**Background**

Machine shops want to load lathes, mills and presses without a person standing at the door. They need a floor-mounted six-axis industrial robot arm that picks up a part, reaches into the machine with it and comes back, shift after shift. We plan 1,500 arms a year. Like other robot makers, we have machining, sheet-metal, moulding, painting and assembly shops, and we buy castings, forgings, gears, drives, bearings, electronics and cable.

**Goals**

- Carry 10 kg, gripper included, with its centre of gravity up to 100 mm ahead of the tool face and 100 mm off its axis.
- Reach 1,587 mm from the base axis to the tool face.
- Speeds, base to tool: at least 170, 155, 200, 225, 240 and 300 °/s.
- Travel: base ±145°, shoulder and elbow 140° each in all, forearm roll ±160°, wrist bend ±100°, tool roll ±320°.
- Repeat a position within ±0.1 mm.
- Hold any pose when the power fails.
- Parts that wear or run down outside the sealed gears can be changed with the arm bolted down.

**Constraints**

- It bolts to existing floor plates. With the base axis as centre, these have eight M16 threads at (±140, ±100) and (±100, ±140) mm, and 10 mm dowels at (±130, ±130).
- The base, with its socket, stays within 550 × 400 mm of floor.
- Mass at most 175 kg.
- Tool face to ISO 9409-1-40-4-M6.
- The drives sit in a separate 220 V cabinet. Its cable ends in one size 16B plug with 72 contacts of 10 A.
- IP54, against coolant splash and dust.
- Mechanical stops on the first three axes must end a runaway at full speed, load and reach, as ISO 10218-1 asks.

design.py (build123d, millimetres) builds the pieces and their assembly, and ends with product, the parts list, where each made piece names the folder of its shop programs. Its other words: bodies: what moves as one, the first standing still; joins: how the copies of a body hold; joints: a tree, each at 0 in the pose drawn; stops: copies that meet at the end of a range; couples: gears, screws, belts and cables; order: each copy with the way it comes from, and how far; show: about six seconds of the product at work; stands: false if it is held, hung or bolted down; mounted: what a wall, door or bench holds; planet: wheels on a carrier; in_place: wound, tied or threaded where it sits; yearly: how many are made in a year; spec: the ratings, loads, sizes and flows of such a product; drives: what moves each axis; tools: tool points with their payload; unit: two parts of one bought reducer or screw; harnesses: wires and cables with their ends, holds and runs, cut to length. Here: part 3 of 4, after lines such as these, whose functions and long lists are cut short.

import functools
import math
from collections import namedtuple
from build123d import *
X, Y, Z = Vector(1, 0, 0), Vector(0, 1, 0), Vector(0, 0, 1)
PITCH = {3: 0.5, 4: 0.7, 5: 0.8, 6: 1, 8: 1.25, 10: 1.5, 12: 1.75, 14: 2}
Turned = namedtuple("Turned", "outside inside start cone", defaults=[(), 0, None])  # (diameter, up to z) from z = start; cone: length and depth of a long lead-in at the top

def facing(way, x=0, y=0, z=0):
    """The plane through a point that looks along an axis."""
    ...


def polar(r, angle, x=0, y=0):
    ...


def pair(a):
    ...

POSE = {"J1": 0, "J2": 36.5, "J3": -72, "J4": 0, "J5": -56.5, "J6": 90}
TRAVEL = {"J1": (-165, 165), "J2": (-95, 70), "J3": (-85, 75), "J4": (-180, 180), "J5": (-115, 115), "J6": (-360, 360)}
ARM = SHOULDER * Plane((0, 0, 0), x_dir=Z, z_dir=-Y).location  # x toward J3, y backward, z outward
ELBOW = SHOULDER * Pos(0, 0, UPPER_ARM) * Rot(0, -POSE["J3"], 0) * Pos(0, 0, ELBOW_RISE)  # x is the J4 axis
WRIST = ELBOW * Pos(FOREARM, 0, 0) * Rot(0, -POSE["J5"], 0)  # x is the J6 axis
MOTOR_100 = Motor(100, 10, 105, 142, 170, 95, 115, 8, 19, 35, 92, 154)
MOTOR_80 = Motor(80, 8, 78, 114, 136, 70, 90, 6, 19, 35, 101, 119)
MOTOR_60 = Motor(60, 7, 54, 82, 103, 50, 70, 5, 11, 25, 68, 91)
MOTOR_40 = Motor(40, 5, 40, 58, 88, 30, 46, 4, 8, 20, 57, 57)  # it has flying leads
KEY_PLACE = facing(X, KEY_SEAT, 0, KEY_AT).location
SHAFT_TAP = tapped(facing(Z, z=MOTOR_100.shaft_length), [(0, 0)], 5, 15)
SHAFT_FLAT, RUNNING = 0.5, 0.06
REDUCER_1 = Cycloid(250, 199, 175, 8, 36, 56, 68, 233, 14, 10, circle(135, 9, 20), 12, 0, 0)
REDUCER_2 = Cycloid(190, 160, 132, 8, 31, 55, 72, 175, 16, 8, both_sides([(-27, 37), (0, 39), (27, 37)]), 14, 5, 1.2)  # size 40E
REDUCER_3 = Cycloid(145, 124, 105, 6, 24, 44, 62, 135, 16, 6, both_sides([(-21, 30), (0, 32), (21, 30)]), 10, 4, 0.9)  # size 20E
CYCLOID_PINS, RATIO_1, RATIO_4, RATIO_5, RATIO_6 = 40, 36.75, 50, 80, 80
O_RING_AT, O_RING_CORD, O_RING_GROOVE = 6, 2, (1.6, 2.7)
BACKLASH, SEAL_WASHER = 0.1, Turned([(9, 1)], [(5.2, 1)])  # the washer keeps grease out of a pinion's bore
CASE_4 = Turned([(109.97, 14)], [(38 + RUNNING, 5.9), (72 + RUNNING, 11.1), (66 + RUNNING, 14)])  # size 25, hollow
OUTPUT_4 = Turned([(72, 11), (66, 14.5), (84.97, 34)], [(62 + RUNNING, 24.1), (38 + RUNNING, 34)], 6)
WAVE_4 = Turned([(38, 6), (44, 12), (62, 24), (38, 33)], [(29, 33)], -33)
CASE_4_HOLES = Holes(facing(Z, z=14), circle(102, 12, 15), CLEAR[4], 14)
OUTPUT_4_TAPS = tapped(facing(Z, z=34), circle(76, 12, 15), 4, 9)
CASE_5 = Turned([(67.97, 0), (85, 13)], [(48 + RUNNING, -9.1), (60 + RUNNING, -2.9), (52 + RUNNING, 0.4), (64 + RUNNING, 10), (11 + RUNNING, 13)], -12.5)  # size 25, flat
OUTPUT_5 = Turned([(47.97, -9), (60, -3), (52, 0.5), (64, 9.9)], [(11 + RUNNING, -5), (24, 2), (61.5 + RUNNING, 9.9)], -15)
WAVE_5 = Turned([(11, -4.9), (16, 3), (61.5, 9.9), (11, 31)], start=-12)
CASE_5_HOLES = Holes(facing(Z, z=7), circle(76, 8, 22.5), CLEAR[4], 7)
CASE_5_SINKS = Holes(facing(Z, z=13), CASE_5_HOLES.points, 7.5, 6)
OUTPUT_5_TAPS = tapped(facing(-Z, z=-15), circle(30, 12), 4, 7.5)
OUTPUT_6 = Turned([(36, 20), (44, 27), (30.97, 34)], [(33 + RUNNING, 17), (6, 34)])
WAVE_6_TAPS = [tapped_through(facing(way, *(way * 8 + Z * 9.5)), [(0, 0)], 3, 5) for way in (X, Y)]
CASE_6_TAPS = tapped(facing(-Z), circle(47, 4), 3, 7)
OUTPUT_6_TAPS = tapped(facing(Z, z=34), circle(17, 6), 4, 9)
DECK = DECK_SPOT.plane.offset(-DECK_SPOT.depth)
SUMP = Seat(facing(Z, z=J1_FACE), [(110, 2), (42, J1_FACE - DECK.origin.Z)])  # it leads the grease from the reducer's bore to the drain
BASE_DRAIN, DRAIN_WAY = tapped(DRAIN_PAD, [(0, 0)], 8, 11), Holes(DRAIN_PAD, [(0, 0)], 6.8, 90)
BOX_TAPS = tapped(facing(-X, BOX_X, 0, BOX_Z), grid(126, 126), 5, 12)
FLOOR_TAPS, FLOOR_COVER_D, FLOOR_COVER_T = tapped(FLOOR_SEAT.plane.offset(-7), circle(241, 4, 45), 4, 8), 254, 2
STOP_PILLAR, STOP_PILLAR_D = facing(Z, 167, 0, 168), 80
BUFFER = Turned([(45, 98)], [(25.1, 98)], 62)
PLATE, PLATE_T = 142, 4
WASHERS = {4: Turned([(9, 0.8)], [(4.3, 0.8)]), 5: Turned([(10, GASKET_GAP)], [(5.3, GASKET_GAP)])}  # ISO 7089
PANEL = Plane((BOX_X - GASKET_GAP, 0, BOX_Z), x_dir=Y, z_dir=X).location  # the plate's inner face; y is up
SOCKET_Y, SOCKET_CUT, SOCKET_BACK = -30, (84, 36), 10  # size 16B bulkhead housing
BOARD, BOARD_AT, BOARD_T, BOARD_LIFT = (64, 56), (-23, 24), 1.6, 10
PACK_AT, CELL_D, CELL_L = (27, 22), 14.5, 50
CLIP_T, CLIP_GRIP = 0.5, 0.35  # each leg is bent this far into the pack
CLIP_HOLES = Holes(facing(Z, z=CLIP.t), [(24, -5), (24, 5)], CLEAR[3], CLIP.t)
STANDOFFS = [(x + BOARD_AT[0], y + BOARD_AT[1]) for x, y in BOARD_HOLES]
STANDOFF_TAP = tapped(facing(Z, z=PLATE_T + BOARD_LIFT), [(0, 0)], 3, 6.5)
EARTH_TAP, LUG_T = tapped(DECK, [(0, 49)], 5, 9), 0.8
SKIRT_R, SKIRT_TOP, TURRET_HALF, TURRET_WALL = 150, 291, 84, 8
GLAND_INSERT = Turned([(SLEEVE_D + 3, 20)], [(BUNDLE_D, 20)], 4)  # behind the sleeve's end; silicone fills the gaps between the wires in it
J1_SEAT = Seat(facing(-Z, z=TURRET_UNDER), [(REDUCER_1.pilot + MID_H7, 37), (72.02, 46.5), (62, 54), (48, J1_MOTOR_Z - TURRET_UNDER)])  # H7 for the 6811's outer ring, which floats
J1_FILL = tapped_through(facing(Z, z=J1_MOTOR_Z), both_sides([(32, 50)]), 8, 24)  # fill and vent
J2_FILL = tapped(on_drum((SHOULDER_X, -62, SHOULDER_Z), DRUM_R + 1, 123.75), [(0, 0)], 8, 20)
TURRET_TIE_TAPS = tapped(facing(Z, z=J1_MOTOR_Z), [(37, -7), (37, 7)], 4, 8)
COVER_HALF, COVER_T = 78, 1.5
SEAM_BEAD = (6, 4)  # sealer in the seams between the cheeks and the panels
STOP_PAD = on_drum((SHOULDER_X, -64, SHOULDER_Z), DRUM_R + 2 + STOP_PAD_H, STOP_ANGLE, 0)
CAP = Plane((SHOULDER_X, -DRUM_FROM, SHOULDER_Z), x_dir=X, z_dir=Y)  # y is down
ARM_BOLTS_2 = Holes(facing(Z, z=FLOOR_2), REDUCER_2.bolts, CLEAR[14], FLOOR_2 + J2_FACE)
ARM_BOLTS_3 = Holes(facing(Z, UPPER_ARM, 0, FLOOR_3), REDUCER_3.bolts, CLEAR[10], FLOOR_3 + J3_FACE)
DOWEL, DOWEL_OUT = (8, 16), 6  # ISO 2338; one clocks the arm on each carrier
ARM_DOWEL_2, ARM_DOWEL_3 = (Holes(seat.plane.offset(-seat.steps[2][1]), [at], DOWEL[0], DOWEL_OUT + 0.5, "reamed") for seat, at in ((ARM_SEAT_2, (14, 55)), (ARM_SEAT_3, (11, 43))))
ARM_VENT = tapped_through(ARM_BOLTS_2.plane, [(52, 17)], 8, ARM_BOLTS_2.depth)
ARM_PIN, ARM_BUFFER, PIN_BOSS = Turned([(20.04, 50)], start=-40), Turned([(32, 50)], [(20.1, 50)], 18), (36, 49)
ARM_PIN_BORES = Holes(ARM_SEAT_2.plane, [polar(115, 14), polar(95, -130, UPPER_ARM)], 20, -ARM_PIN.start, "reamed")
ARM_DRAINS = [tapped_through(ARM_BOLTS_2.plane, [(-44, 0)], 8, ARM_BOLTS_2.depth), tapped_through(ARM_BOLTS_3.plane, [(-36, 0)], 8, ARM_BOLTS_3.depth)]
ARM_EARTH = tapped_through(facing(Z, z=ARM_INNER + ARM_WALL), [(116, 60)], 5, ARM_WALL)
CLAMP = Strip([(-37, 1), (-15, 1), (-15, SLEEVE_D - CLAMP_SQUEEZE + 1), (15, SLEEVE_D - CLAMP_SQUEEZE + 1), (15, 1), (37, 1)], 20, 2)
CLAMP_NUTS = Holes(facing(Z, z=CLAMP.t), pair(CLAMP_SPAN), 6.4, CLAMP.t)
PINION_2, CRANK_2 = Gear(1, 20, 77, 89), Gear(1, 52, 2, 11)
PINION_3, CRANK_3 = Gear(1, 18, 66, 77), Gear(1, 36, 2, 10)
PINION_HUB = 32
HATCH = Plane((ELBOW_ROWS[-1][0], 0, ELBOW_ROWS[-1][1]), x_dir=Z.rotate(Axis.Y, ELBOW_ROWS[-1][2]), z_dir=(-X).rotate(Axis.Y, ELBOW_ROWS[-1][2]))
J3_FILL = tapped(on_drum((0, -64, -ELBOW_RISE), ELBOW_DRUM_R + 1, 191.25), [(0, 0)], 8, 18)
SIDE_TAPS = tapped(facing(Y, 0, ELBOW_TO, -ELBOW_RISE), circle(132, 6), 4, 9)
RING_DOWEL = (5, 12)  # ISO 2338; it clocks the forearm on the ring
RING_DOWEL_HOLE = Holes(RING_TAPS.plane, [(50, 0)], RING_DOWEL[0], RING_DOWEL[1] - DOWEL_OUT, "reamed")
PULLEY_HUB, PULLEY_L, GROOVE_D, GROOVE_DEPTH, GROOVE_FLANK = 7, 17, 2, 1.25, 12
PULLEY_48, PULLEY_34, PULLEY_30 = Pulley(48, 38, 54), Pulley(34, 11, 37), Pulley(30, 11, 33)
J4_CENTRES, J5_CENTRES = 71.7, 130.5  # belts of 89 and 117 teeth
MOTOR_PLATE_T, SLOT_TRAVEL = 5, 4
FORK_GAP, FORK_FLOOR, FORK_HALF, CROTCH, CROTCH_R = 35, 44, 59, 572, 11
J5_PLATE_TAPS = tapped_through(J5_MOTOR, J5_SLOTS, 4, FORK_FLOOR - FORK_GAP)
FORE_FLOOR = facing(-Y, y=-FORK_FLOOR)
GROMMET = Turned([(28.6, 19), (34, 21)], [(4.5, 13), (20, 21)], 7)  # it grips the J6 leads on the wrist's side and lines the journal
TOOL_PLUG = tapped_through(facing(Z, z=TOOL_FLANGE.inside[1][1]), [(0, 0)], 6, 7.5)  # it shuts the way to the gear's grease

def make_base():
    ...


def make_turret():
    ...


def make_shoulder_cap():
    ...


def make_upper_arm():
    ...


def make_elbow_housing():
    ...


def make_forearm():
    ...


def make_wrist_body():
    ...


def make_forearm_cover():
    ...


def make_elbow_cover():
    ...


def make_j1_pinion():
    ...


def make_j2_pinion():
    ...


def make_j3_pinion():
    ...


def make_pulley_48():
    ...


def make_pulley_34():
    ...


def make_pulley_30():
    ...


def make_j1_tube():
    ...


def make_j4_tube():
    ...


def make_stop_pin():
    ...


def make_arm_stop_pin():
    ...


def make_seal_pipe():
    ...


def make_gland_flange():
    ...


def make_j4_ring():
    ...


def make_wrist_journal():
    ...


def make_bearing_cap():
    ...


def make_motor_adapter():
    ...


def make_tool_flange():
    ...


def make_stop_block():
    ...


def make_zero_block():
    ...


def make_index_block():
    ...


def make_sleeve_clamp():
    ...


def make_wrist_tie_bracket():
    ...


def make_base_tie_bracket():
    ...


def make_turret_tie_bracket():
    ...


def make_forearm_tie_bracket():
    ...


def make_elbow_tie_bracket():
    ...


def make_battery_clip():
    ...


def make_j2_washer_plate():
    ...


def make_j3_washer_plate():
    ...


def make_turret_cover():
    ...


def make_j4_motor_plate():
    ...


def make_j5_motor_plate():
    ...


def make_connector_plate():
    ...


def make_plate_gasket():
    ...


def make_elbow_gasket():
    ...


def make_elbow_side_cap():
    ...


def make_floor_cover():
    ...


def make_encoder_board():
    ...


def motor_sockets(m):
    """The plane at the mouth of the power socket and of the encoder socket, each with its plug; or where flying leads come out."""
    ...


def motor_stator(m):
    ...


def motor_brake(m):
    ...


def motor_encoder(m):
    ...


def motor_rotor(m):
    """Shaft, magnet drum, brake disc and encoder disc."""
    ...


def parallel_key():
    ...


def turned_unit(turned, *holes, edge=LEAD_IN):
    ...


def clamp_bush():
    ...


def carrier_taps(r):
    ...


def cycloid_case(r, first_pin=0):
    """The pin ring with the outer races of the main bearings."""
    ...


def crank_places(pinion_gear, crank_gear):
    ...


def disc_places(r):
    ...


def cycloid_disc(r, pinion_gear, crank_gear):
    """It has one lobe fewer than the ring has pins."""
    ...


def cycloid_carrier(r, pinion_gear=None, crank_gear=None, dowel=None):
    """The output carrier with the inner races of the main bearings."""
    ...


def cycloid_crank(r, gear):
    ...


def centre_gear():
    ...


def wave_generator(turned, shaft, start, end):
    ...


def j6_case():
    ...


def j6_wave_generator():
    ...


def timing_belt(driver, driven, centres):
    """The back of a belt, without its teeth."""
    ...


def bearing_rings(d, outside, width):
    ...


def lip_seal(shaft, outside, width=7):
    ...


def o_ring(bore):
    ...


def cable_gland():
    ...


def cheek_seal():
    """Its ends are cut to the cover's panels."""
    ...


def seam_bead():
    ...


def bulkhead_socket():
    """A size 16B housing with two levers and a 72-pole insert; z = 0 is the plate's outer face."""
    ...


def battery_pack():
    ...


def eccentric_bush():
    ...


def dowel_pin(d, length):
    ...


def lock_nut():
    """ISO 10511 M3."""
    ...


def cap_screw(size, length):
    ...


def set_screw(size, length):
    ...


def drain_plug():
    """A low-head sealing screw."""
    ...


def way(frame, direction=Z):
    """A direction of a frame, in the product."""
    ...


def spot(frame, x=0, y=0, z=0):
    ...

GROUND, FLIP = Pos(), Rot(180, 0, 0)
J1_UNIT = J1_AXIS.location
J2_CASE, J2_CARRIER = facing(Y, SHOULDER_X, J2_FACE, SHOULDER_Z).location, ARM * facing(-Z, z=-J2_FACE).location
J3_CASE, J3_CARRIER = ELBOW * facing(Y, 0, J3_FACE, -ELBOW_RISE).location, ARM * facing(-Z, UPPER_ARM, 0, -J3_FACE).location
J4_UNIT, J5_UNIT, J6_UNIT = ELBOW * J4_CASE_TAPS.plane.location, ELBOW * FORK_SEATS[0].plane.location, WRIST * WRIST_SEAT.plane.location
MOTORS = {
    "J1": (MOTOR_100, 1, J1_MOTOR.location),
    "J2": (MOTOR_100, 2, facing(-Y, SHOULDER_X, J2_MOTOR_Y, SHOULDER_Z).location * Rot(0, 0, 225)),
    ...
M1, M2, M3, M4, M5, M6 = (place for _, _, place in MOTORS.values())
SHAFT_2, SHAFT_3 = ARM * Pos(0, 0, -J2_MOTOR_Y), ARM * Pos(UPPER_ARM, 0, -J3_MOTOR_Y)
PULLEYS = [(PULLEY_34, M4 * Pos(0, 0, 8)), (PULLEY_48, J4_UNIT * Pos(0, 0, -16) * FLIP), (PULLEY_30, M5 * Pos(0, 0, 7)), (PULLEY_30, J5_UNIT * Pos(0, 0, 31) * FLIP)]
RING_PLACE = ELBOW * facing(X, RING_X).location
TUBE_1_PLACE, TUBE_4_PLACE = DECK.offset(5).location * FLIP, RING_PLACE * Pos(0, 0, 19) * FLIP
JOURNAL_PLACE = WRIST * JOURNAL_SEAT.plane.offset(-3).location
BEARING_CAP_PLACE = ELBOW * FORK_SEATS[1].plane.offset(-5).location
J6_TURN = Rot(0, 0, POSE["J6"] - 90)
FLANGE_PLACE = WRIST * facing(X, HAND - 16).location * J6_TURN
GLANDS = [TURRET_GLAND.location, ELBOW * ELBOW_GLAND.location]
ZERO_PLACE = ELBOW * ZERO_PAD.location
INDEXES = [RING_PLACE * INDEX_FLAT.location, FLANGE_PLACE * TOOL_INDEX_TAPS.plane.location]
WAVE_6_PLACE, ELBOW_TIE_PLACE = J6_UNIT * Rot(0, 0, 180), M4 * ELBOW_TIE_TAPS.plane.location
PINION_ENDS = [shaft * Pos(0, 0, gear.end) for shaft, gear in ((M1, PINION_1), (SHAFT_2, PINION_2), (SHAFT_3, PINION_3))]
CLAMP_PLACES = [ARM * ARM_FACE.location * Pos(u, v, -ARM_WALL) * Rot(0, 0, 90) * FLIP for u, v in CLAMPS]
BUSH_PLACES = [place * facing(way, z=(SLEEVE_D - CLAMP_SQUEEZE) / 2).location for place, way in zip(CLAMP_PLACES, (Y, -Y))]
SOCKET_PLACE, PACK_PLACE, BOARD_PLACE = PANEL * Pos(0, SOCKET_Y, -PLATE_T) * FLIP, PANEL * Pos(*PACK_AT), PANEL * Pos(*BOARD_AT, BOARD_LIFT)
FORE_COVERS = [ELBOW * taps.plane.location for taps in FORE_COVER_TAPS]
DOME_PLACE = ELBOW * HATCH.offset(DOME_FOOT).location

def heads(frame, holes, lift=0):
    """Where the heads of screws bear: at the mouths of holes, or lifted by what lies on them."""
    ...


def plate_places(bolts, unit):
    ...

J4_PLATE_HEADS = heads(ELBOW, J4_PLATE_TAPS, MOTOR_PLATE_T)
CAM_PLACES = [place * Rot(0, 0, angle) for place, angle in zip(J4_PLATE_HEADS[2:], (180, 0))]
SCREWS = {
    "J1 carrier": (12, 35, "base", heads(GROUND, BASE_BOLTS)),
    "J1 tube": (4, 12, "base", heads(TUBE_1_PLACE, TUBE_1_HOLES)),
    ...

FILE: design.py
PLUG_PLACES = {"Drain plug": [*heads(GROUND, BASE_DRAIN), *heads(ARM, ARM_DRAINS[0]), *heads(ARM, ARM_DRAINS[1])], "Fill plug": [*heads(GROUND, J1_FILL), *heads(GROUND, J2_FILL, -1), *heads(ELBOW, J3_FILL, -1)]}
SET_SCREWS = [place * facing(out, *(out * (pulley.bore / 2 - flat + 8) + Z * PULLEY_HUB / 2)).location for pulley, place in PULLEYS for out, flat in ((X, SHAFT_FLAT), (Y, 0))]
HUB_SCREWS = [WAVE_6_PLACE * taps.plane.offset(-flat).location for taps, flat in zip(WAVE_6_TAPS, (SHAFT_FLAT, 0))]


def copies(piece, *places):
    return [place * piece for place in places]


def screws(size, length):
    return copies(cap_screw(size, length), *(place for d, long, _, places in SCREWS.values() if (d, long) == (size, length) for place in places))


if __name__ == "__main__":
    gear_bearing, wrist_bearing = bearing_rings(55, 72, 9), bearing_rings(40, 52, 7)
    on_washer = Pos(0, 0, SEAL_WASHER.outside[0][1])
    assembly = Compound(children=[
        GROUND * make_base(),  # Base-1
        STOP_PILLAR.location * make_stop_pin(),  # Stop pin-1
        STOP_PILLAR.location * turned_unit(BUFFER),  # Buffer-1
        DECK.location * FLIP * make_seal_pipe(),  # J1 seal pipe-1
        TUBE_1_PLACE * make_j1_tube(),  # J1 cable tube-1
        DECK.offset(-O_RING_GROOVE[0] / 2).location * o_ring(SUMP.steps[1][0]),  # Tube O ring-1
        DECK.location * make_base_tie_bracket(),  # Base tie bracket-1
        FLOOR_TAPS.plane.location * make_floor_cover(),  # Floor cover-1
        PANEL * make_plate_gasket(),  # Plate gasket-1
        *copies(turned_unit(WASHERS[5], edge=0), *heads(GROUND, BOX_TAPS)),  # Washer M5
        PANEL * make_connector_plate(),  # Connector plate-1
        SOCKET_PLACE * bulkhead_socket(),  # Socket-1
        *copies(turned_unit(Turned([(4.2, PLATE_T + BOARD_LIFT)]), STANDOFF_TAP, edge=0), *(PANEL * Pos(*p, -PLATE_T) for p in STANDOFFS)),  # Standoff
        BOARD_PLACE * make_encoder_board(),  # Encoder board-1
        PACK_PLACE * battery_pack(),  # Battery pack-1
        PACK_PLACE * make_battery_clip(),  # Battery clip-1
        *copies(turned_unit(Turned([(3, 10)]), edge=0), *heads(PACK_PLACE, CLIP_HOLES, -CLIP_T - PLATE_T)),  # Stud
        *copies(lock_nut(), *heads(PACK_PLACE, CLIP_HOLES)),  # Lock nut
        J1_UNIT * cycloid_case(REDUCER_1),  # J1 reducer case-1
        J1_UNIT * cycloid_carrier(REDUCER_1),  # J1 reducer carrier-1
        J1_UNIT * centre_gear(),  # J1 centre gear-1
        J1_UNIT * Pos(0, 0, REDUCER_1.flange_to + O_RING_AT) * o_ring(REDUCER_1.pilot - 2 * O_RING_GROOVE[0]),  # J1 O ring-1
        J1_UNIT * Pos(0, 0, 93) * gear_bearing[0],  # Gear bearing inner-1
        J1_UNIT * Pos(0, 0, 93) * gear_bearing[1],  # Gear bearing outer-1
        *copies(lip_seal(45, 62), J1_SEAT.plane.offset(-54).location, M1 * Pos(0, 0, 4)),  # Lip seal 45
        GROUND * make_turret(),  # Turret-1
        GROUND * make_turret_cover(),  # Turret cover-1
        *copies(cheek_seal(), *(Pos(0, y) for y, _ in pair(2 * TURRET_HALF - TURRET_WALL))),  # Cheek seal
        *copies(seam_bead(), *(Pos(0, y) for y, _ in pair(2 * (COVER_HALF + COVER_T) - SEAM_BEAD[1]))),  # Seam bead
        TURRET_TIE_TAPS.plane.location * make_turret_tie_bracket(),  # Turret tie bracket-1
        CAP.location * make_shoulder_cap(),  # Shoulder cap-1
        *copies(make_gland_flange(), *GLANDS),  # Gland flange
        *copies(cable_gland(), *(place * Pos(0, 0, 8) for place in GLANDS)),  # Gland
        *copies(turned_unit(GLAND_INSERT), *GLANDS),  # Gland insert
        STOP_PAD.location * make_stop_block(),  # Stop block-1
        ZERO_PLACE * make_zero_block(),  # Zero block-1
        *copies(motor_stator(MOTOR_100), M1, M2),  # Motor 100 stator
        *copies(motor_brake(MOTOR_100), M1, M2),  # Motor 100 brake
        *copies(motor_encoder(MOTOR_100), M1, M2),  # Motor 100 encoder
        *copies(motor_rotor(MOTOR_100), M1, SHAFT_2),  # Motor 100 rotor
        M1 * make_j1_pinion(),  # J1 pinion-1
        SHAFT_2 * make_j2_pinion(),  # J2 pinion-1
        SHAFT_3 * make_j3_pinion(),  # J3 pinion-1
        *copies(parallel_key(), M1 * KEY_PLACE, SHAFT_2 * KEY_PLACE, SHAFT_3 * KEY_PLACE),  # Key
        *copies(turned_unit(SEAL_WASHER, edge=0), *PINION_ENDS),  # Sealing washer
        *copies(cap_screw(5, 16), PINION_ENDS[0] * on_washer),  # Screw M5x16
        *copies(cap_screw(5, 65), PINION_ENDS[1] * on_washer),  # Screw M5x65
        *copies(cap_screw(5, 55), PINION_ENDS[2] * on_washer),  # Screw M5x55
        *copies(lip_seal(PINION_HUB, 47), M2 * Pos(0, 0, 9), M3 * Pos(0, 0, 7)),  # Lip seal 32
        J2_CASE * cycloid_case(REDUCER_2, -POSE["J2"]),  # J2 reducer case-1
        J2_CARRIER * cycloid_carrier(REDUCER_2, PINION_2, CRANK_2, ARM_DOWEL_2),  # J2 reducer carrier-1
        *copies(cycloid_crank(REDUCER_2, CRANK_2), *(J2_CARRIER * p for p in crank_places(PINION_2, CRANK_2))),  # J2 crank gear
        *copies(cycloid_disc(REDUCER_2, PINION_2, CRANK_2), *(J2_CARRIER * p for p in disc_places(REDUCER_2))),  # J2 cycloid disc
        J2_CASE * Pos(0, 0, REDUCER_2.flange_to + O_RING_AT) * o_ring(REDUCER_2.pilot - 2 * O_RING_GROOVE[0]),  # J2 O ring-1
        ARM * make_upper_arm(),  # Upper arm-1
        *copies(make_j2_washer_plate(), *plate_places(ARM_BOLTS_2, REDUCER_2)),  # J2 washer plate
        *copies(make_j3_washer_plate(), *plate_places(ARM_BOLTS_3, REDUCER_3)),  # J3 washer plate
        *copies(dowel_pin(*DOWEL), *heads(ARM, ARM_DOWEL_2, -DOWEL_OUT), *heads(ARM, ARM_DOWEL_3, -DOWEL_OUT)),  # Carrier dowel
        *copies(make_arm_stop_pin(), *heads(ARM, ARM_PIN_BORES)),  # Arm stop pin
        *copies(turned_unit(ARM_BUFFER), *heads(ARM, ARM_PIN_BORES)),  # Arm buffer
        *copies(set_screw(8, 8), *heads(ARM, ARM_VENT)),  # Vent plug
        *copies(make_sleeve_clamp(), *CLAMP_PLACES),  # Sleeve clamp
        *copies(clamp_bush(), *BUSH_PLACES),  # Clamp bush
        *copies(turned_unit(Turned([(6.4, 0), (8.7, 2)], [(5, 2)], -0.9), edge=0), *(at for place in CLAMP_PLACES for at in heads(place, CLAMP_NUTS))),  # Clinch nut
        J3_CASE * cycloid_case(REDUCER_3, POSE["J3"]),  # J3 reducer case-1
        J3_CARRIER * cycloid_carrier(REDUCER_3, PINION_3, CRANK_3, ARM_DOWEL_3),  # J3 reducer carrier-1
        *copies(cycloid_crank(REDUCER_3, CRANK_3), *(J3_CARRIER * p for p in crank_places(PINION_3, CRANK_3))),  # J3 crank gear
        *copies(cycloid_disc(REDUCER_3, PINION_3, CRANK_3), *(J3_CARRIER * p for p in disc_places(REDUCER_3))),  # J3 cycloid disc
        J3_CASE * Pos(0, 0, REDUCER_3.flange_to + O_RING_AT) * o_ring(REDUCER_3.pilot - 2 * O_RING_GROOVE[0]),  # J3 O ring-1
        ELBOW * make_elbow_housing(),  # Elbow housing-1
        ELBOW * SIDE_TAPS.plane.location * make_elbow_side_cap(),  # Elbow side cap-1
        ELBOW * HATCH.location * make_elbow_gasket(),  # Elbow gasket-1
        DOME_PLACE * make_elbow_cover(),  # Elbow cover-1
        M3 * motor_stator(MOTOR_80),  # Motor 80 stator-1
        M3 * motor_brake(MOTOR_80),  # Motor 80 brake-1
        M3 * motor_encoder(MOTOR_80),  # Motor 80 encoder-1
        SHAFT_3 * motor_rotor(MOTOR_80),  # Motor 80 rotor-1
        *copies(motor_stator(MOTOR_60), M4, M5),  # Motor 60 stator
        *copies(motor_brake(MOTOR_60), M4, M5),  # Motor 60 brake
        *copies(motor_encoder(MOTOR_60), M4, M5),  # Motor 60 encoder
        *copies(motor_rotor(MOTOR_60), M4, M5),  # Motor 60 rotor
        M4 * make_j4_motor_plate(),  # J4 motor plate-1
        ELBOW_TIE_PLACE * make_elbow_tie_bracket(),  # Elbow tie bracket-1
        *copies(turned_unit(WASHERS[4], edge=0), *J4_PLATE_HEADS[:2], *heads(ELBOW, J5_PLATE_TAPS, MOTOR_PLATE_T)),  # Washer M4
        *copies(eccentric_bush(), *CAM_PLACES),  # Eccentric bush
        PULLEYS[0][1] * make_pulley_34(),  # Pulley 34-1
        PULLEYS[1][1] * make_pulley_48(),  # Pulley 48-1
        M4 * Pos(0, 0, 16) * timing_belt(PULLEY_34, PULLEY_48, J4_CENTRES),  # J4 belt-1
        J4_UNIT * turned_unit(CASE_4, CASE_4_HOLES),  # J4 flexspline-1
        J4_UNIT * turned_unit(OUTPUT_4, OUTPUT_4_TAPS),  # J4 circular spline-1
        J4_UNIT * wave_generator(WAVE_4, PULLEY_48.bore, WAVE_4.start, -14),  # J4 wave generator-1
        RING_PLACE * make_j4_ring(),  # J4 ring-1
        *copies(dowel_pin(*RING_DOWEL), *heads(RING_PLACE, RING_DOWEL_HOLE, -RING_DOWEL_HOLE.depth)),  # Ring dowel
        *copies(make_index_block(), *INDEXES),  # Index block
        TUBE_4_PLACE * make_j4_tube(),  # J4 cable tube-1
        ELBOW * make_forearm(),  # Forearm-1
        *copies(make_forearm_cover(), *FORE_COVERS),  # Forearm cover
        ELBOW * FORE_FLOOR.location * make_forearm_tie_bracket(),  # Forearm tie bracket-1
        ELBOW * FORE_FLOOR.location * make_wrist_tie_bracket(),  # Wrist tie bracket-1
        M5 * make_j5_motor_plate(),  # J5 motor plate-1
        *copies(make_pulley_30(), PULLEYS[2][1], PULLEYS[3][1]),  # Pulley 30

        M5 * Pos(0, 0, 15) * Rot(0, 0, 180) * timing_belt(PULLEY_30, PULLEY_30, J5_CENTRES),  # J5 belt-1
        J5_UNIT * turned_unit(CASE_5, CASE_5_SINKS, CASE_5_HOLES),  # J5 circular spline-1
        WRIST * facing(Y, y=FORK_FLOOR).location * turned_unit(OUTPUT_5, OUTPUT_5_TAPS),  # J5 flexspline-1
        J5_UNIT * wave_generator(WAVE_5, PULLEY_30.bore, 14, 31),  # J5 wave generator-1
        BEARING_CAP_PLACE * make_bearing_cap(),  # Bearing cap-1
        BEARING_CAP_PLACE * wrist_bearing[0],  # Wrist bearing inner-1
        BEARING_CAP_PLACE * wrist_bearing[1],  # Wrist bearing outer-1
        JOURNAL_PLACE * make_wrist_journal(),  # Wrist journal-1
        JOURNAL_PLACE * turned_unit(GROMMET),  # Wrist grommet-1
        WRIST * make_wrist_body(),  # Wrist body-1
        M6 * motor_stator(MOTOR_40),  # Motor 40 stator-1
        M6 * motor_brake(MOTOR_40),  # Motor 40 brake-1
        M6 * motor_encoder(MOTOR_40),  # Motor 40 encoder-1
        M6 * motor_rotor(MOTOR_40),  # Motor 40 rotor-1
        M6 * make_motor_adapter(),  # Motor adapter-1
        J6_UNIT * j6_case(),  # J6 circular spline-1
        J6_UNIT * J6_TURN * turned_unit(OUTPUT_6, OUTPUT_6_TAPS),  # J6 flexspline-1
        WAVE_6_PLACE * j6_wave_generator(),  # J6 wave generator-1
        *copies(set_screw(3, 4), *HUB_SCREWS),  # Hub screw
        FLANGE_PLACE * make_tool_flange(),  # Tool flange-1
        *copies(set_screw(6, 6), *heads(FLANGE_PLACE, TOOL_PLUG, -0.5)),  # Flange plug
        *copies(drain_plug(), *PLUG_PLACES["Drain plug"]),  # Drain plug
        *copies(set_screw(8, 8), *PLUG_PLACES["Fill plug"]),  # Fill plug
        *copies(set_screw(4, 8), *SET_SCREWS),  # Set screw
        *screws(3, 6),  # Screw M3x6
        *screws(3, 8),  # Screw M3x8
        *screws(3, 10),  # Screw M3x10
        *screws(3, 12),  # Screw M3x12
        *screws(4, 8),  # Screw M4x8
        *screws(4, 10),  # Screw M4x10
        *screws(4, 12),  # Screw M4x12
        *screws(4, 16),  # Screw M4x16
        *screws(4, 25),  # Screw M4x25
        *screws(5, 6),  # Screw M5x6
        *screws(5, 8),  # Screw M5x8
        *screws(5, 12),  # Screw M5x12
        *screws(5, 25),  # Screw M5x25
        *screws(6, 20),  # Screw M6x20
        *screws(6, 25),  # Screw M6x25
        *screws(6, 35),  # Screw M6x35
        *screws(8, 20),  # Screw M8x20
        *screws(8, 25),  # Screw M8x25
        *screws(8, 30),  # Screw M8x30
        *screws(8, 35),  # Screw M8x35
        *screws(10, 30),  # Screw M10x30
        *screws(10, 35),  # Screw M10x35
        *screws(12, 35),  # Screw M12x35
        *screws(14, 40),  # Screw M14x40
    ])


# ---------------------------------------------------------------- the product
def named(piece, *numbers):
    return [f"{piece}-{n}" for n in numbers]


def ones(*pieces):
    return [f"{piece}-1" for piece in pieces]


def screw_names():
    count, names = {}, {}
    for key, (size, length, _, places) in SCREWS.items():
        first = count.get((size, length), 0)
        names[key] = named(f"Screw M{size}x{length}", *range(first + 1, first + len(places) + 1))
        count[size, length] = first + len(places)
    return names


SCREW_NAMES = screw_names()


def screws_on(body):
    return [name for key, entry in SCREWS.items() if entry[2] == body for name in SCREW_NAMES[key]]


def motor_part(axis, part):
    m, number, _ = MOTORS[axis]
    return f"Motor {m.frame} {part}-{number}"


def motor_case(axis):
    return [motor_part(axis, part) for part in ("stator", "brake", "encoder")]


def threads(*patterns):
    return [{"male": False, "d": h.d, "pitch": PITCH[h.d], "from": spot(h.plane.location, *p), "to": spot(h.plane.location, *p, -h.depth)} for h in patterns for p in h.points]


def thread(male, d, pitch, start, end):
    return [{"male": male, "d": d, "pitch": pitch, "from": [0, 0, start], "to": [0, 0, end]}]


def made(name, material, finish, **more):
    return {name: {"folder": name.lower().replace(" ", "_"), "material": material, "finish": finish, **more}}


def bought(name, what, grams, finish="steel", material="steel", **more):
    return {name: {"bought": what, "grams": grams, "finish": finish, "material": material, **more}}


def servo(m, rating, stator, rotor, brake, encoder, option=""):
    what, name = f"AC servo motor {m.frame} frame 220 V {rating} 3000 rpm (5000 at most), 24 V brake, 17-bit absolute encoder{option}", f"Motor {m.frame}"
    return {**bought(f"{name} stator", what, stator, "dark grey paint"), **bought(f"{name} rotor", what, rotor, threads=threads(SHAFT_TAP) if m.shaft == MOTOR_100.shaft else []),
            **bought(f"{name} brake", what, brake, "aluminium"), **bought(f"{name} encoder", what, encoder, "black plastic", "PBT-GF30")}


def hinge(name, on, moves, frame, direction=Z):
    joint = {"name": name, "type": "hinge", "on": on, "moves": moves, "at": spot(frame), "axis": way(frame, direction)}
    return {**joint, "range": [end - POSE[name] for end in TRAVEL[name]]} if name in TRAVEL else joint


def put(names, frame, direction=Z, travel=60):
    return {"put": [names] if isinstance(names, str) else names, "from": way(frame, direction), "travel": travel}


def led(name, frame, *moves):
    """A piece that leaves its place by several straight moves."""
    return {"put": [name], "path": [way(frame, Vector(move)) for move in moves]}


def clamp_in(number, depth, *moves):
    """A sleeve clamp takes its nuts, goes flat through the arm's recess, and is stood up inside."""
    place = CLAMP_PLACES[number - 1]
    return [group(f"clamp {number}", first(f"Sleeve clamp-{number}"), put(named("Clinch nut", 2 * number - 1, 2 * number), place, Z, 35)),
            {**led(f"@clamp {number}", ARM, *moves), "turn": {"at": spot(place, 0, CLAMP.width / 2, depth), "axis": way(place, -X), "angle": 88}}]


def screw_in(key, travel=2):
    _, length, _, places = SCREWS[key]
    return put(SCREW_NAMES[key], places[0], Z, length + travel)


def group(name, *steps):
    return {"group": name, "steps": list(steps)}


def first(*names):
    return {"put": list(names)}


def plug_in(kind, number, travel=12):
    return put(f"{kind} plug-{number}", PLUG_PLACES[f"{kind} plug"][number - 1], Z, travel)


def pulley_on(name, index, direction):
    return [put(name, PULLEYS[index][1], direction, 30), *(put(f"Set screw-{k + 1}", SET_SCREWS[k], Z, 14) for k in (2 * index, 2 * index + 1))]


def geared_motor(axis, screw, shaft):
    """A motor takes its key, pinion and end screw on the bench, and goes in as one."""
    return [group(f"{axis} drive", first(*motor_case(axis), motor_part(axis, "rotor")), put(f"Key-{axis[1]}", shaft, X, 10), put(f"{axis} pinion-1", shaft), put(f"Sealing washer-{axis[1]}", shaft, Z, 10), put(screw, shaft, Z, 70)),
            put(f"@{axis} drive", shaft, -Z, 260), screw_in(f"{axis} motor")]


def belt_motor(axis, pulley, index):
    place = MOTORS[axis][2]
    return group(f"{axis} drive", first(*motor_case(axis), motor_part(axis, "rotor")), put(f"{axis} motor plate-1", place), screw_in(f"{axis} motor"), *pulley_on(pulley, index, Z))


def belt_on(axis, *washers):
    """The endless belt is slipped over both pulleys, and the motor is drawn back in its slots and clamped; "wound" stands for that."""
    return [{"put": [f"{axis} belt-1"], "in_place": "wound"}, put(list(washers), SCREWS[f"{axis} plate"][3][0], Z, 10), screw_in(f"{axis} plate")]


def sealed_reducer(axis, *more):
    """The O-ring is stretched over the case into its groove; "opened" stands for that."""
    return group(f"{axis} reducer", first(f"{axis} reducer case-1", f"{axis} reducer carrier-1", *more), {"put": [f"{axis} O ring-1"], "in_place": "opened"})


# Rails, all from the controller through the base socket; its stop button drops the drives' contactor and the brake rail
#   motor phases  six servo drives on 220 V: J1 and J2 7 A, J3 4.2 A, J4 and J5 1.6 A, J6 1.1 A   U, V, W, PE to each motor's power plug
#                 peaks: J1 21 A, J2 17.6 A, J3 11.2 A, the others under 5 A                       J1 to J3 have two wires and two contacts a phase
#   earth         under 0.1 ohm to the wrist                                                       AWG18 to every motor, and so to its link; the screens on contacts of their own
#   brakes        24 V, one switched output an axis, 2.7 A in all                                  a pair in each power plug
#   encoders      5 V, 0.6 A, and an RS-485 pair to each drive                                     the encoder board, then a screened cable to each encoder
#   back-up       3.6 V from the battery pack, through the board's diode                           a pair in each encoder cable
PHASES = {"J1": ("AWG18", 2, 7, 0.7), "J2": ("AWG18", 2, 7, 0.7), "J3": ("AWG20", 2, 4.2, 0.45), "J4": ("AWG22", 1, 1.6, 0.3), "J5": ("AWG22", 1, 1.6, 0.3), "J6": ("AWG24", 1, 1.1, 0.25)}  # wire, wires a phase, amps, brake amps
ENCODER_CABLE_D, SLEEVE = 3.6, "grey conduit 21"
ARM_AXES, WRIST_AXES = ["J1", "J2", "J3", "J4"], ["J5", "J6"]
ENCODER_PINS = 7


def plug_end(axis, k):
    m, _, place = MOTORS[axis]
    mouth, plug = motor_sockets(m)[k]
    frame = place * mouth.location
    return {"on": motor_part(axis, "encoder" if k else "stator" if m.power_at < m.stator else "brake"), "by": plug, "at": spot(frame), "out": way(frame), "row": way(frame, X)}


def hold(frame, at, along, **by):
    return {**by, "at": spot(frame, *at), "along": way(frame, along)}


def via(frame, *points):
    return [spot(frame, *p) for p in points]


def power_cores(axis):
    size, ways, amps, brake = PHASES[axis]
    lines = [("U", size, "red", amps / ways), ("V", size, "white", amps / ways), ("W", size, "black", amps / ways), ("PE", "AWG18", "green-yellow", 0)]
    return [*(core for core in lines for _ in range(ways)), ("BK+", "AWG24", "brown", brake), ("BK-", "AWG24", "blue", brake)]


def at_socket(axis):
    return "socket", sum(len(power_cores(other)) for other in PHASES if other < axis)


def motor_wires(axis, start, end):
    """start and end: a plug, and the number of its pins that come before."""
    return [["PE" if net == "PE" else f"{axis} {net}", *(f"{plug}.{before + pin}" for plug, before in (start, end)), f"{wire} PTFE flex {colour}", load] for pin, (net, wire, colour, load) in enumerate(power_cores(axis), 1)]


def encoder_cores(axis):
    return enumerate([("+5V", "red", 0.1), ("GND", "black", 0.1), (f"SD{axis[1]}P", "blue", 0.02), (f"SD{axis[1]}N", "violet", 0.02), ("VBAT", "orange", 0.001), ("GND", "brown", 0.001), ("FG", "green", 0)], 1)


def encoder_cable(axis, start, end):
    """FG is the drain wire of its screen, which the board earths."""
    return {"kind": "7x0.08 screened twisted-pair robot cable", "d": ENCODER_CABLE_D, "from": start[0], "to": end[0],
            "cores": [[net, str(start[1] + pin), str(end[1] + pin), colour, amps] for pin, (net, colour, amps) in encoder_cores(axis)]}


def elbow_plugs(other, side):
    """One half of each plug pair under the elbow cover; they part for a new J4 belt, or to take the forearm off."""
    return {name: {"by": plug, "mates": f"{other}.{name}", "body": "elbow", "at": spot(ELBOW, 8, y, 52), "out": way(ELBOW, X * side), "row": way(ELBOW, Y)}
            for name, plug, y in (("wrist power", "Micro-Fit 2x6", -12), ("wrist signals", "DF11 2x7", 12))}


def hand_plugs(other, side, **more):
    """One half of each plug pair of the J6 motor's leads; they lie under the near forearm cover."""
    return {name: {"by": plug, "mates": f"{other}.{name}", "body": "forearm", "at": spot(ELBOW, 522, -66, z), "out": way(ELBOW, X * side), "row": way(ELBOW), **more}
            for name, plug, z in (("J6 power", "Micro-Fit 2x3", -9), ("J6 encoder", "DF11 2x4", 9))}


SIGNALS = [("+5V", "AWG22 red", 0.6), ("GND", "AWG22 black", 0.6), *((f"SD{n}{line}", f"AWG26 {colour}", 0.02) for n in range(1, 7) for line, colour in (("P", "blue"), ("N", "violet"))), *[("FG", "AWG22 green", 0)] * 2]
HARNESSES = [
    {
        "name": "Arm", "after": "Gland-2",
        "ends": {
            "socket": {"on": "Connector plate-1", "drawn": "Socket-1", "by": "heavy-duty 72", "at": spot(PANEL, 0, SOCKET_Y, SOCKET_BACK), "out": way(PANEL), "amps": 10},
            "earth": {"on": SCREW_NAMES["earth"][0], "by": "ring M5", "at": spot(DECK.location, *EARTH_TAP.points[0]), "out": [*polar(1, 196), 0], "row": [0, 0, -1]},
            "signals": {"board": "Encoder board-1", "ref": "J7"},
            **{f"{axis} board": {"board": "Encoder board-1", "ref": axis, "keyed": "numbered sleeves"} for axis in MOTORS},
            **{f"{axis} {kind}": plug_end(axis, k) for axis in ARM_AXES for k, kind in enumerate(("power", "encoder"))},
            "arm earth": {"on": SCREW_NAMES["arm earth"][0], "by": "ring M5", "at": spot(ARM * ARM_EARTH.plane.location, *ARM_EARTH.points[0]), "out": way(ARM, X), "row": way(ARM)},
            **elbow_plugs("Wrist", 1),
        },
        "holds": {
            "base": hold(GROUND, (0, 0, 58), Z, tie="Base tie bracket-1"),
            "turret": hold(GROUND, (3, 0, 390), Z, tie="Turret tie bracket-1"),
            "turret gland": hold(GLANDS[0], (0, 0, 28), Z, by="Gland-1"),
            "arm foot": hold(BUSH_PLACES[0], (0, 0, -1), Z, by="Sleeve clamp-1"),
            "arm head": hold(BUSH_PLACES[1], (0, 0, -1), -Z, by="Sleeve clamp-2"),
            "elbow gland": hold(GLANDS[1], (0, 0, 28), -Z, by="Gland-2"),
        },
        "runs": [  # the free lengths at the connector plate and at the motors let each be drawn out and unplugged
            {"via": ["socket", 300, *via(GROUND, (-150, 20, 66), (-90, 60, 50), (-30, 40, 20)), "base"], "cover": "ties"},
            {"via": ["socket", 100, *via(GROUND, (-165, -20, 75)), "signals"], "cover": "twisted"},
            ["socket", 285, *via(GROUND, (-130, -35, 70), (-80, -66, 170)), "earth"],
            *([f"{axis} board", 310, *via(GROUND, (-140, 22 * (k // 3) - 38, 137 - 9 * (k % 3)), (-75, -45, 70), (-30, -20, 22)), "base"] for k, axis in enumerate(MOTORS)),
            ["base", 345, *via(GROUND, (0, 0, 190), (0, 0, 330)), "turret"],  # along the J1 axis the wires lie loose, so that each twists by itself
            ["turret", 85, *via(GROUND, (22, 14, 422)), "J1 power"],
            ["turret", 135, *via(GROUND, (24, -4, 455)), "J1 encoder"],
            ["turret", 165, *via(GROUND, (30, 20, 430), (85, 38, 425)), "J2 power"],
            ["turret", 215, *via(GROUND, (25, 30, 430), (70, 80, 415), (100, 100, 428)), "J2 encoder"],
            {"via": ["turret", 245, *via(GROUND, (14, -25, 432), (30, -55, 408), (28, -75, 365), (22, -115, 354)), "turret gland"], "cover": "braid"},
            {"via": ["turret gland", 500, *via(GROUND, (70, -245, 343), (150, -260, 368), (183, -245, 436), (128, -200, 510)), "arm foot"], "cover": SLEEVE},
            {"via": ["arm foot", 425, "arm head"], "cover": "braid"},
            {"via": ["arm head", 475, *via(ARM, (603, 44, 196), (645, 52, 250), (685, 25, 262), (708, -46, 240), (713, -125, 185)), "elbow gland"], "cover": SLEEVE},
            {"via": ["elbow gland", 270, *via(ELBOW, (10, -20, 22), (8, 42, -20)), "J3 power"], "cover": "sleeve"},
            ["elbow gland", 305, *via(ELBOW, (0, -20, 30), (-6, 52, -10)), "J3 encoder"],
            ["elbow gland", 150, *via(ELBOW, (4, -20, 8)), "J4 power"],
            ["elbow gland", 160, *via(ELBOW, (-14, -25, 12)), "J4 encoder"],
            ["elbow gland", 175, *via(ELBOW, (22, -62, 24), (48, -36, 42)), "wrist power"],
            ["elbow gland", 205, *via(ELBOW, (24, -58, 24), (56, -16, 42)), "wrist signals"],
            ["arm foot", 95, *via(ARM, (182, 56, 150), (160, 60, 125)), "arm earth"],
        ],
        "wires": [
            *(wire for axis in ARM_AXES for wire in motor_wires(axis, at_socket(axis), (f"{axis} power", 0))),
            *(wire for k, axis in enumerate(WRIST_AXES) for wire in motor_wires(axis, at_socket(axis), ("wrist power", 6 * k))),
            *([net, f"socket.{54 + pin}", f"signals.{pin}", wire, amps] for pin, (net, wire, amps) in enumerate(SIGNALS, 1)),
            ["PE", "socket.PE", "earth.1", "2.5 mm2 green-yellow"],  # the leading contact, which is one with the socket's shell
            ["PE", "socket.49", "arm earth.1", "AWG18 PTFE flex green-yellow"],
        ],
        "cables": [*(encoder_cable(axis, (f"{axis} board", 0), (f"{axis} encoder", 0)) for axis in ARM_AXES),
                   *(encoder_cable(axis, (f"{axis} board", 0), ("wrist signals", ENCODER_PINS * k)) for k, axis in enumerate(WRIST_AXES))],
    },
    {
        "name": "Wrist", "after": "Wrist tie bracket-1",  # it is tied through both windows of the forearm, before the J5 motor fills them
        "ends": {
            **elbow_plugs("Arm", -1),
            **{f"J5 {kind}": plug_end("J5", k) for k, kind in enumerate(("power", "encoder"))},
            **hand_plugs("Hand", -1),
        },
        "holds": {
            "elbow": hold(ELBOW, (22, 0, 0), X, tie="Elbow tie bracket-1"),
            "forearm": hold(ELBOW, (400, -4, 0), X, tie="Forearm tie bracket-1"),
        },
        "runs": [
            ["wrist power", 115, *via(ELBOW, (-30, -8, 28)), "elbow"],
            ["wrist signals", 120, *via(ELBOW, (-30, 6, 28)), "elbow"],
            ["elbow", 388, *via(ELBOW, (75, 0, 0), (165, 0, 0), (280, 0, -15)), "forearm"],  # loose along the J4 axis
            ["forearm", 78, *via(ELBOW, (446, -5, 0)), "J5 power"],
            ["forearm", 98, *via(ELBOW, (426, -8, -14), (442, -30, -14)), "J5 encoder"],
            {"via": ["forearm", 150, *via(ELBOW, (434, -10, -18), (456, -45, -22), (480, -65, -14)), "J6 power"], "cover": "braid"},
            ["forearm", 160, *via(ELBOW, (434, -10, 16), (456, -45, 22), (484, -65, 14)), "J6 encoder"],
        ],
        "wires": [wire for k, axis in enumerate(WRIST_AXES) for wire in motor_wires(axis, ("wrist power", 6 * k), (f"{axis} power", 0))],
        "cables": [encoder_cable(axis, ("wrist signals", ENCODER_PINS * k), (f"{axis} encoder", 0)) for k, axis in enumerate(WRIST_AXES)],
    },
    {
        "name": "Hand", "after": "@J6 drive",  # the J6 motor's own leads, which are drawn through the journal ahead of it and then take their housings
        "ends": {**hand_plugs("Wrist", 1, fitted_in_place=True), "leads": plug_end("J6", 0)},
        "holds": {
            "wrist": hold(ELBOW, (584, -64, 0), X, tie="Wrist tie bracket-1"),
            "grommet": hold(JOURNAL_PLACE, (0, 0, 10), -Z, by="Wrist grommet-1", after="Wrist grommet-1"),
        },
        "runs": [
            ["J6 power", 60, "wrist"], ["J6 encoder", 65, "wrist"],
            {"via": ["wrist", 140, *via(ELBOW, (612, -66, -8), (640, -68, -24), (658, -68, -8), (644, -60, 2)), "grommet"], "cover": "sleeve"},  # a loop round the J5 axis takes its swing
            ["grommet", 19, "leads"],
        ],
        "wires": [*motor_wires("J6", ("J6 power", 0), ("leads", 0)),
                  *([net, f"J6 encoder.{pin}", f"leads.{len(power_cores('J6')) + pin}", f"AWG28 PTFE flex {colour}", amps] for pin, (net, colour, amps) in encoder_cores("J6"))],
    },
    {
        "name": "Battery", "after": "Battery clip-1",
        "ends": {"pack": {"on": "Battery pack-1", "by": "lead", "at": spot(PACK_PLACE, 0, -CELL_L / 2, CELL_D - 2), "out": way(PACK_PLACE, -Y), "row": way(PACK_PLACE, X)}, "board": {"board": "Encoder board-1", "ref": "J8"}},
        "runs": [{"via": ["pack", 65, *via(PANEL, (18, -8, 32)), "board"], "cover": "twisted"}],
        "wires": [["CELL", "pack.1", "board.1", "AWG24 red", 0.01], ["GND", "pack.2", "board.2", "AWG24 black", 0.01]],
    },
]

RED, BLACK, MATT = "#d4143a paint", "black paint", "#26282b plastic"
RV_1, RV_2, RV_3 = "hollow cycloidal reducer RV-100C, 36.75:1, with centre gear", "cycloidal reducer RV-40E, 105:1", "cycloidal reducer RV-20E, 81:1"
SW_4, SW_5, SW_6 = "hollow strain wave reducer unit size 25, 50:1", "flat strain wave reducer unit size 25, 80:1, with input shaft", "high-torque strain wave reducer unit size 14, 80:1"
CYCLOIDS = [("J2", REDUCER_2, J2_CARRIER, (PINION_2, CRANK_2)), ("J3", REDUCER_3, J3_CARRIER, (PINION_3, CRANK_3))]
CRANKS = [(axis, n, carrier * place) for axis, _, carrier, gears in CYCLOIDS for n, place in enumerate(crank_places(*gears), 1)]
DISCS = [(axis, n, carrier * Pos(side * unit.throw, 0, unit.flange_from + 5) * crank_places(*gears)[0]) for axis, unit, carrier, gears in CYCLOIDS for n, side in ((1, 1), (2, -1))]
RATIO_2, RATIO_3 = (1 + CYCLOID_PINS * crank.teeth / gear.teeth for gear, crank in ((PINION_2, CRANK_2), (PINION_3, CRANK_3)))

product = {
    "name": "Six-axis industrial robot arm, 10 kg, 1587 mm",
    "yearly": 1500,
    "pieces": {
        **made("Base", "cast iron", RED),
        **made("Turret", "ductile iron", RED),
        **made("Upper arm", "aluminium A356", RED),  # the four aluminium links are heat treated to T6 at the foundry
        **made("Elbow housing", "aluminium A356", RED),
        **made("Forearm", "aluminium A356", RED),
        **made("Wrist body", "aluminium A356", RED),
        **made("Shoulder cap", "aluminium A356", BLACK),
        **made("Elbow cover", "ABS", MATT),
        **made("Forearm cover", "ABS", MATT),
        **made("Turret cover", "steel DC01", BLACK),
        **made("Elbow side cap", "aluminium 5052-H32", BLACK),
        **made("Connector plate", "steel DC01", "zinc steel"),
        **made("Floor cover", "steel DC01", "zinc steel"),
        **made("Plate gasket", "foam", "black rubber"),
        **made("Elbow gasket", "foam", "black rubber"),
        **made("Encoder board", "FR4", "green plastic"),
        **made("Battery clip", "stainless steel 304", "steel", flexible=True),
        **made("Base tie bracket", "steel DC01", "zinc steel"),
        **made("Turret tie bracket", "steel DC01", "zinc steel"),
        **made("Sleeve clamp", "steel DC01", "zinc steel"),
        **made("Elbow tie bracket", "steel DC01", "zinc steel"),
        **made("Forearm tie bracket", "steel DC01", "zinc steel"),
        **made("Wrist tie bracket", "steel DC01", "zinc steel"),
        **made("J4 motor plate", "mild steel S235", "zinc steel"),
        **made("J5 motor plate", "mild steel S235", "zinc steel"),
        **made("J1 pinion", "case-hardening steel 16MnCr5", "steel"),
        **made("J2 pinion", "case-hardening steel 16MnCr5", "steel"),
        **made("J3 pinion", "case-hardening steel 16MnCr5", "steel"),
        **made("Pulley 48", "aluminium 6061-T6", "aluminium"),
        **made("Pulley 34", "aluminium 6061-T6", "aluminium"),
        **made("Pulley 30", "aluminium 6061-T6", "aluminium"),
        **made("J1 cable tube", "acetal (POM)", "white plastic"),
        **made("J4 cable tube", "acetal (POM)", "white plastic"),
        **made("Gland flange", "aluminium 6061-T6", BLACK),
        **made("J4 ring", "steel C45", "blackened steel"),
        **made("Wrist journal", "steel C45", "blackened steel"),
        **made("Bearing cap", "aluminium 6061-T6", "aluminium"),
        **made("Motor adapter", "aluminium 6061-T6", "aluminium"),
        **made("Tool flange", "steel C45", "blackened steel"),
        **made("Zero block", "steel C45", "blackened steel"),
        **made("Index block", "steel C45", "blackened steel"),
        **made("Stop pin", "alloy steel 42CrMo4", "blackened steel"),
        **made("Arm stop pin", "alloy steel 42CrMo4", "blackened steel"),
        **made("Stop block", "steel C45", "blackened steel"),
        **made("J2 washer plate", "steel C45", "blackened steel"),
        **made("J3 washer plate", "steel C45", "blackened steel"),
        **made("J1 seal pipe", "steel C45", "steel"),
        **servo(MOTOR_100, "1.5 kW 4.9 N m", 2900, 1200, 750, 150),
        **servo(MOTOR_80, "750 W 2.4 N m", 1600, 700, 550, 100),
        **servo(MOTOR_60, "200 W 0.64 N m", 620, 220, 300, 60),
        **servo(MOTOR_40, "100 W 0.32 N m", 310, 100, 170, 40, ", with oil seal on the shaft"),  # its face shuts the J6 gear's grease in
        **bought("J1 reducer case", RV_1, 6000),
        **bought("J1 reducer carrier", RV_1, 12300, threads=threads(carrier_taps(REDUCER_1))),
        **bought("J1 centre gear", RV_1, 1400),
        **bought("J2 reducer case", RV_2, 3300, RED),
        **bought("J2 reducer carrier", RV_2, 3740, threads=threads(carrier_taps(REDUCER_2))),
        **bought("J2 crank gear", RV_2, 230),
        **bought("J2 cycloid disc", RV_2, 900),
        **bought("J3 reducer case", RV_3, 1500, RED),
        **bought("J3 reducer carrier", RV_3, 2020, threads=threads(carrier_taps(REDUCER_3))),
        **bought("J3 crank gear", RV_3, 130),
        **bought("J3 cycloid disc", RV_3, 460),
        **bought("J4 flexspline", SW_4, 850),
        **bought("J4 circular spline", SW_4, 700, threads=threads(OUTPUT_4_TAPS)),
        **bought("J4 wave generator", SW_4, 450),
        **bought("J5 circular spline", SW_5, 500, "bright steel"),
        **bought("J5 flexspline", SW_5, 260, threads=threads(OUTPUT_5_TAPS)),
        **bought("J5 wave generator", SW_5, 190),
        **bought("J6 circular spline", SW_6, 350, "blackened steel", threads=threads(CASE_6_TAPS)),
        **bought("J6 flexspline", SW_6, 130, threads=threads(OUTPUT_6_TAPS)),
        **bought("J6 wave generator", SW_6, 40, threads=threads(*WAVE_6_TAPS)),
        **bought("Gear bearing inner", "ball bearing 6811, 55 x 72 x 9", 30),
        **bought("Gear bearing outer", "ball bearing 6811, 55 x 72 x 9", 53),
        **bought("Wrist bearing inner", "ball bearing 6808-2RS C3, 40 x 52 x 7", 12),
        **bought("Wrist bearing outer", "ball bearing 6808-2RS C3, 40 x 52 x 7", 21),
        **bought("J4 belt", "timing belt HTD 267-3M-8, 89 teeth", 6, "black rubber", "rubber CR"),
        **bought("J5 belt", "timing belt HTD 351-3M-8, 117 teeth", 8, "black rubber", "rubber CR"),
        **bought("Lip seal 45", "radial lip seal 45 x 62 x 7 NBR", 16, "black rubber", "rubber NBR"),
        **bought("Lip seal 32", "radial lip seal 32 x 47 x 7 NBR", 10, "black rubber", "rubber NBR"),
        **bought("J1 O ring", "O-ring 195 x 2 NBR", 2.4, "black rubber", "rubber NBR"),
        **bought("J2 O ring", "O-ring 156 x 2 NBR", 1.9, "black rubber", "rubber NBR"),
        **bought("J3 O ring", "O-ring 120 x 2 NBR", 1.5, "black rubber", "rubber NBR"),
        **bought("Buffer", "polyurethane buffer tube 45 x 25 x 36, 95 Shore A", 48, "black rubber", "TPU"),
        **bought("Arm buffer", "polyurethane buffer tube 32 x 20 x 32, 95 Shore A", 19, "black rubber", "TPU"),
        **bought("Clamp bush", "slit square rubber cable grommet 28 x 28 x 10, 12 mm", 8, "black rubber", "rubber NBR"),
        **bought("Wrist grommet", "slit rubber cable grommet for a 28 bore, 4.5 mm", 8, "black rubber", "rubber NBR"),
        **bought("Eccentric bush", "eccentric bush for M4, 9 across, 1.5 throw, 13 hexagon", 6, "zinc steel"),
        **bought("Cheek seal", "self-adhesive EPDM foam strip 8 x 6", 1.8, "black rubber", "foam"),
        **bought("Seam bead", "polyurethane seam sealer", 7, "black rubber", "rubber PU"),
        **bought("Gland insert", "slit sealing insert for cable gland M40, 12 mm, bedded in neutral silicone", 11, "black rubber", "rubber NBR"),
        **bought("Sealing washer", "copper sealing washer DIN 7603 A 5 x 9", 0.4, "copper", "copper"),
        **bought("Gland", "nylon cable gland M40 x 1.5", 45, "white plastic", "PA6", threads=thread(True, 40, 1.5, 0, -10)),
        **bought("Socket", "heavy-duty bulkhead socket 16B with two levers, 72 crimp contacts, 250 V 10 A", 260, "grey paint", "aluminium A380"),
        **bought("Battery pack", "lithium battery pack 2 x ER14505, 3.6 V, not rechargeable, with fuse and leads", 40, "blue plastic", "PVC"),
        **bought("Drain plug", "low-head sealing screw M8 x 8 with O-ring", 5, "zinc steel", threads=thread(True, 8, 1.25, 0, -8)),
        **bought("Key", "parallel key DIN 6885 A 6 x 6 x 22", 6),
        **bought("Standoff", "blind self-clinching standoff M3 x 14", 1.2, "zinc steel", threads=threads(STANDOFF_TAP)),
        "Stud": {"bought": "STUD M3x10"},
        "Lock nut": {"bought": "ISO10511 M3"},
        "Tube O ring": {"bought": "ORING 42x2"},
        "Fill plug": {"bought": "ISO4026 M8x8"},
        "Vent plug": {"bought": "ISO4026 M8x8", "finish": RED},
        "Flange plug": {"bought": "ISO4026 M6x6"},
        "Carrier dowel": {"bought": "ISO2338 8x16"},
        "Ring dowel": {"bought": "ISO2338 5x12"},
        "Hub screw": {"bought": "ISO4026 M3x4"},
        **{f"Washer M{size}": {"bought": f"ISO7089 M{size}"} for size in WASHERS},
        "Clinch nut": {"bought": "CLINCH M5"},
        "Set screw": {"bought": "ISO4026 M4x8"},
        **{f"Screw M{size}x{length}": {"bought": f"ISO4762 M{size}x{length}", "finish": "zinc steel"} for size, length, *_ in [*SCREWS.values(), (5, 16), (5, 55), (5, 65)]},
    },
    "bodies": {
        "base": ["Base-1"],
        "turret": [*ones("Turret", "Turret cover", "Turret tie bracket", "Shoulder cap", "Gland flange", "Gland", "Stop block", "J1 reducer case", "J1 O ring", "Gear bearing outer", "Lip seal 32", "J2 reducer case", "J2 O ring"),
                   "Gland insert-1", *named("Cheek seal", 1, 2), *named("Seam bead", 1, 2), *named("Lip seal 45", 1, 2), *named("Fill plug", 1, 2, 3), *motor_case("J1"), *motor_case("J2"), *screws_on("turret")],
        "upper arm": [*ones("Upper arm", "J2 reducer carrier", "J3 reducer carrier"), "Vent plug-1", *named("Clinch nut", 1, 2, 3, 4), *named("Drain plug", 2, 3), *screws_on("upper arm"),
                      *(name for piece in ("Sleeve clamp", "Clamp bush", "J2 washer plate", "J3 washer plate", "Carrier dowel", "Arm stop pin", "Arm buffer") for name in named(piece, 1, 2))],
        "elbow": [*ones("Elbow housing", "Elbow side cap", "Elbow gasket", "Elbow cover", "J3 reducer case", "J3 O ring", "J4 motor plate", "Elbow tie bracket", "J4 belt", "J4 flexspline"), *named("Washer M4", 1, 2), *named("Eccentric bush", 1, 2),
                  "Gland flange-2", "Gland-2", "Gland insert-2", "Zero block-1", "Lip seal 32-2", "Fill plug-4", *motor_case("J3"), *motor_case("J4"), *screws_on("elbow")],
        "forearm": [*ones("Forearm", "J4 circular spline", "J4 ring", "Ring dowel", "Index block", "J4 cable tube", "Forearm tie bracket", "Wrist tie bracket", "J5 motor plate", "J5 belt", "J5 circular spline", "Bearing cap", "Wrist bearing outer"),
                    *named("Forearm cover", 1, 2), *named("Washer M4", 3, 4, 5, 6), *motor_case("J5"), *screws_on("forearm")],
        "wrist": [*ones("Wrist body", "Wrist journal", "Wrist grommet", "Wrist bearing inner", "J5 flexspline", "Motor adapter", "J6 circular spline"), *motor_case("J6"), *screws_on("wrist")],
        "flange": [*ones("Tool flange", "Flange plug", "J6 flexspline"), "Index block-2", *screws_on("flange")],
        "J1 input": ones("J1 centre gear", "Gear bearing inner"),
        "J1 rotor": ones("Motor 100 rotor", "J1 pinion", "Key", "Sealing washer", "Screw M5x16"),
        "J2 rotor": ["Motor 100 rotor-2", "J2 pinion-1", "Key-2", "Sealing washer-2", "Screw M5x65-1"],
        "J3 rotor": ["Motor 80 rotor-1", "J3 pinion-1", "Key-3", "Sealing washer-3", "Screw M5x55-1"],
        **{f"{axis} crank {n}": [f"{axis} crank gear-{n}"] for axis, n, _ in CRANKS},
        **{f"{axis} disc {n}": [f"{axis} cycloid disc-{n}"] for axis, n, _ in DISCS},
        "J4 rotor": ["Motor 60 rotor-1", "Pulley 34-1", *named("Set screw", 1, 2)],
        "J4 input": ["J4 wave generator-1", "Pulley 48-1", *named("Set screw", 3, 4)],
        "J5 rotor": ["Motor 60 rotor-2", "Pulley 30-1", *named("Set screw", 5, 6)],
        "J5 input": ["J5 wave generator-1", "Pulley 30-2", *named("Set screw", 7, 8)],
        "J6 rotor": [*ones("Motor 40 rotor", "J6 wave generator"), *named("Hub screw", 1, 2)],
    },
    "joins": [
        ["Buffer-1", "Stop pin-1", "glue"],
        *([name, "Base-1", "press"] for name in ones("Stop pin", "J1 seal pipe")),
        *([f"Arm buffer-{k}", f"Arm stop pin-{k}", "glue"] for k in (1, 2)),
        *([f"Arm stop pin-{k}", "Upper arm-1", "press"] for k in (1, 2)),
        *([f"Carrier dowel-{k}", f"J{k + 1} reducer carrier-1", "press"] for k in (1, 2)),
        ["Ring dowel-1", "J4 ring-1", "press"],
        ["Wrist grommet-1", "Wrist journal-1", "press"],
        *([name, "Turret-1", "glue"] for name in named("Cheek seal", 1, 2)),
        *([name, "Connector plate-1", "press"] for name in named("Standoff", 1, 2, 3, 4) + named("Stud", 1, 2)),  # pressing clinches them
        *([name, "Turret-1", "press"] for name in ("Lip seal 45-1", "Lip seal 45-2", "Lip seal 32-1")),
        ["Gear bearing inner-1", "J1 centre gear-1", "press"],
        *([f"Clinch nut-{k}", f"Sleeve clamp-{(k + 1) // 2}", "press"] for k in (1, 2, 3, 4)),
        *([name, "Turret cover-1", "glue"] for name in named("Seam bead", 1, 2)),
        *([f"Gland insert-{k}", f"Gland-{k}", "press"] for k in (1, 2)),
        ["Lip seal 32-2", "Elbow housing-1", "press"],
        ["Wrist bearing inner-1", "Wrist journal-1", "press"],
        ["Battery pack-1", "Battery clip-1", "clamp"],
    ],
    "joints": [
        hinge("J1", "base", "turret", J1_UNIT * Pos(0, 0, 36)),
        hinge("J2", "turret", "upper arm", J2_CASE * Pos(0, 0, 36), -Z),
        hinge("J3", "upper arm", "elbow", J3_CASE * Pos(0, 0, 32), -Z),
        hinge("J4", "elbow", "forearm", J4_UNIT * Pos(0, 0, 9)),
        hinge("J5", "forearm", "wrist", WRIST, -Y),
        hinge("J6", "wrist", "flange", J6_UNIT * Pos(0, 0, 23)),
        hinge("J1 input", "turret", "J1 input", J1_UNIT * Pos(0, 0, 97)),
        hinge("J1 rotor", "turret", "J1 rotor", M1, -Z),
        hinge("J2 rotor", "turret", "J2 rotor", M2),
        hinge("J3 rotor", "elbow", "J3 rotor", M3),
        *(hinge(f"{axis} crank {n}", "upper arm", f"{axis} crank {n}", place * Pos(0, 0, 34), -Z) for axis, n, place in CRANKS),
        *(hinge(f"{axis} disc {n}", f"{axis} crank 1", f"{axis} disc {n}", place, -Z) for axis, n, place in DISCS),
        hinge("J4 input", "elbow", "J4 input", J4_UNIT),
        hinge("J4 rotor", "elbow", "J4 rotor", M4),
        hinge("J5 input", "forearm", "J5 input", J5_UNIT, -Z),
        hinge("J5 rotor", "forearm", "J5 rotor", M5, -Z),
        hinge("J6 rotor", "wrist", "J6 rotor", M6),
    ],
    "stops": [{"joint": axis, "at": at - POSE[axis], "between": pieces} for axis, at, pieces in (
        ("J1", -167, ones("Turret", "Buffer")), ("J1", 167, ones("Turret", "Buffer")),
        ("J2", -98, ones("Arm buffer", "Stop block")), ("J2", 73.5, ones("Arm buffer", "Turret")),
        ("J3", -88.3, ["Elbow housing-1", "Arm buffer-2"]), ("J3", 78.3, ["Elbow housing-1", "Arm buffer-2"]))],
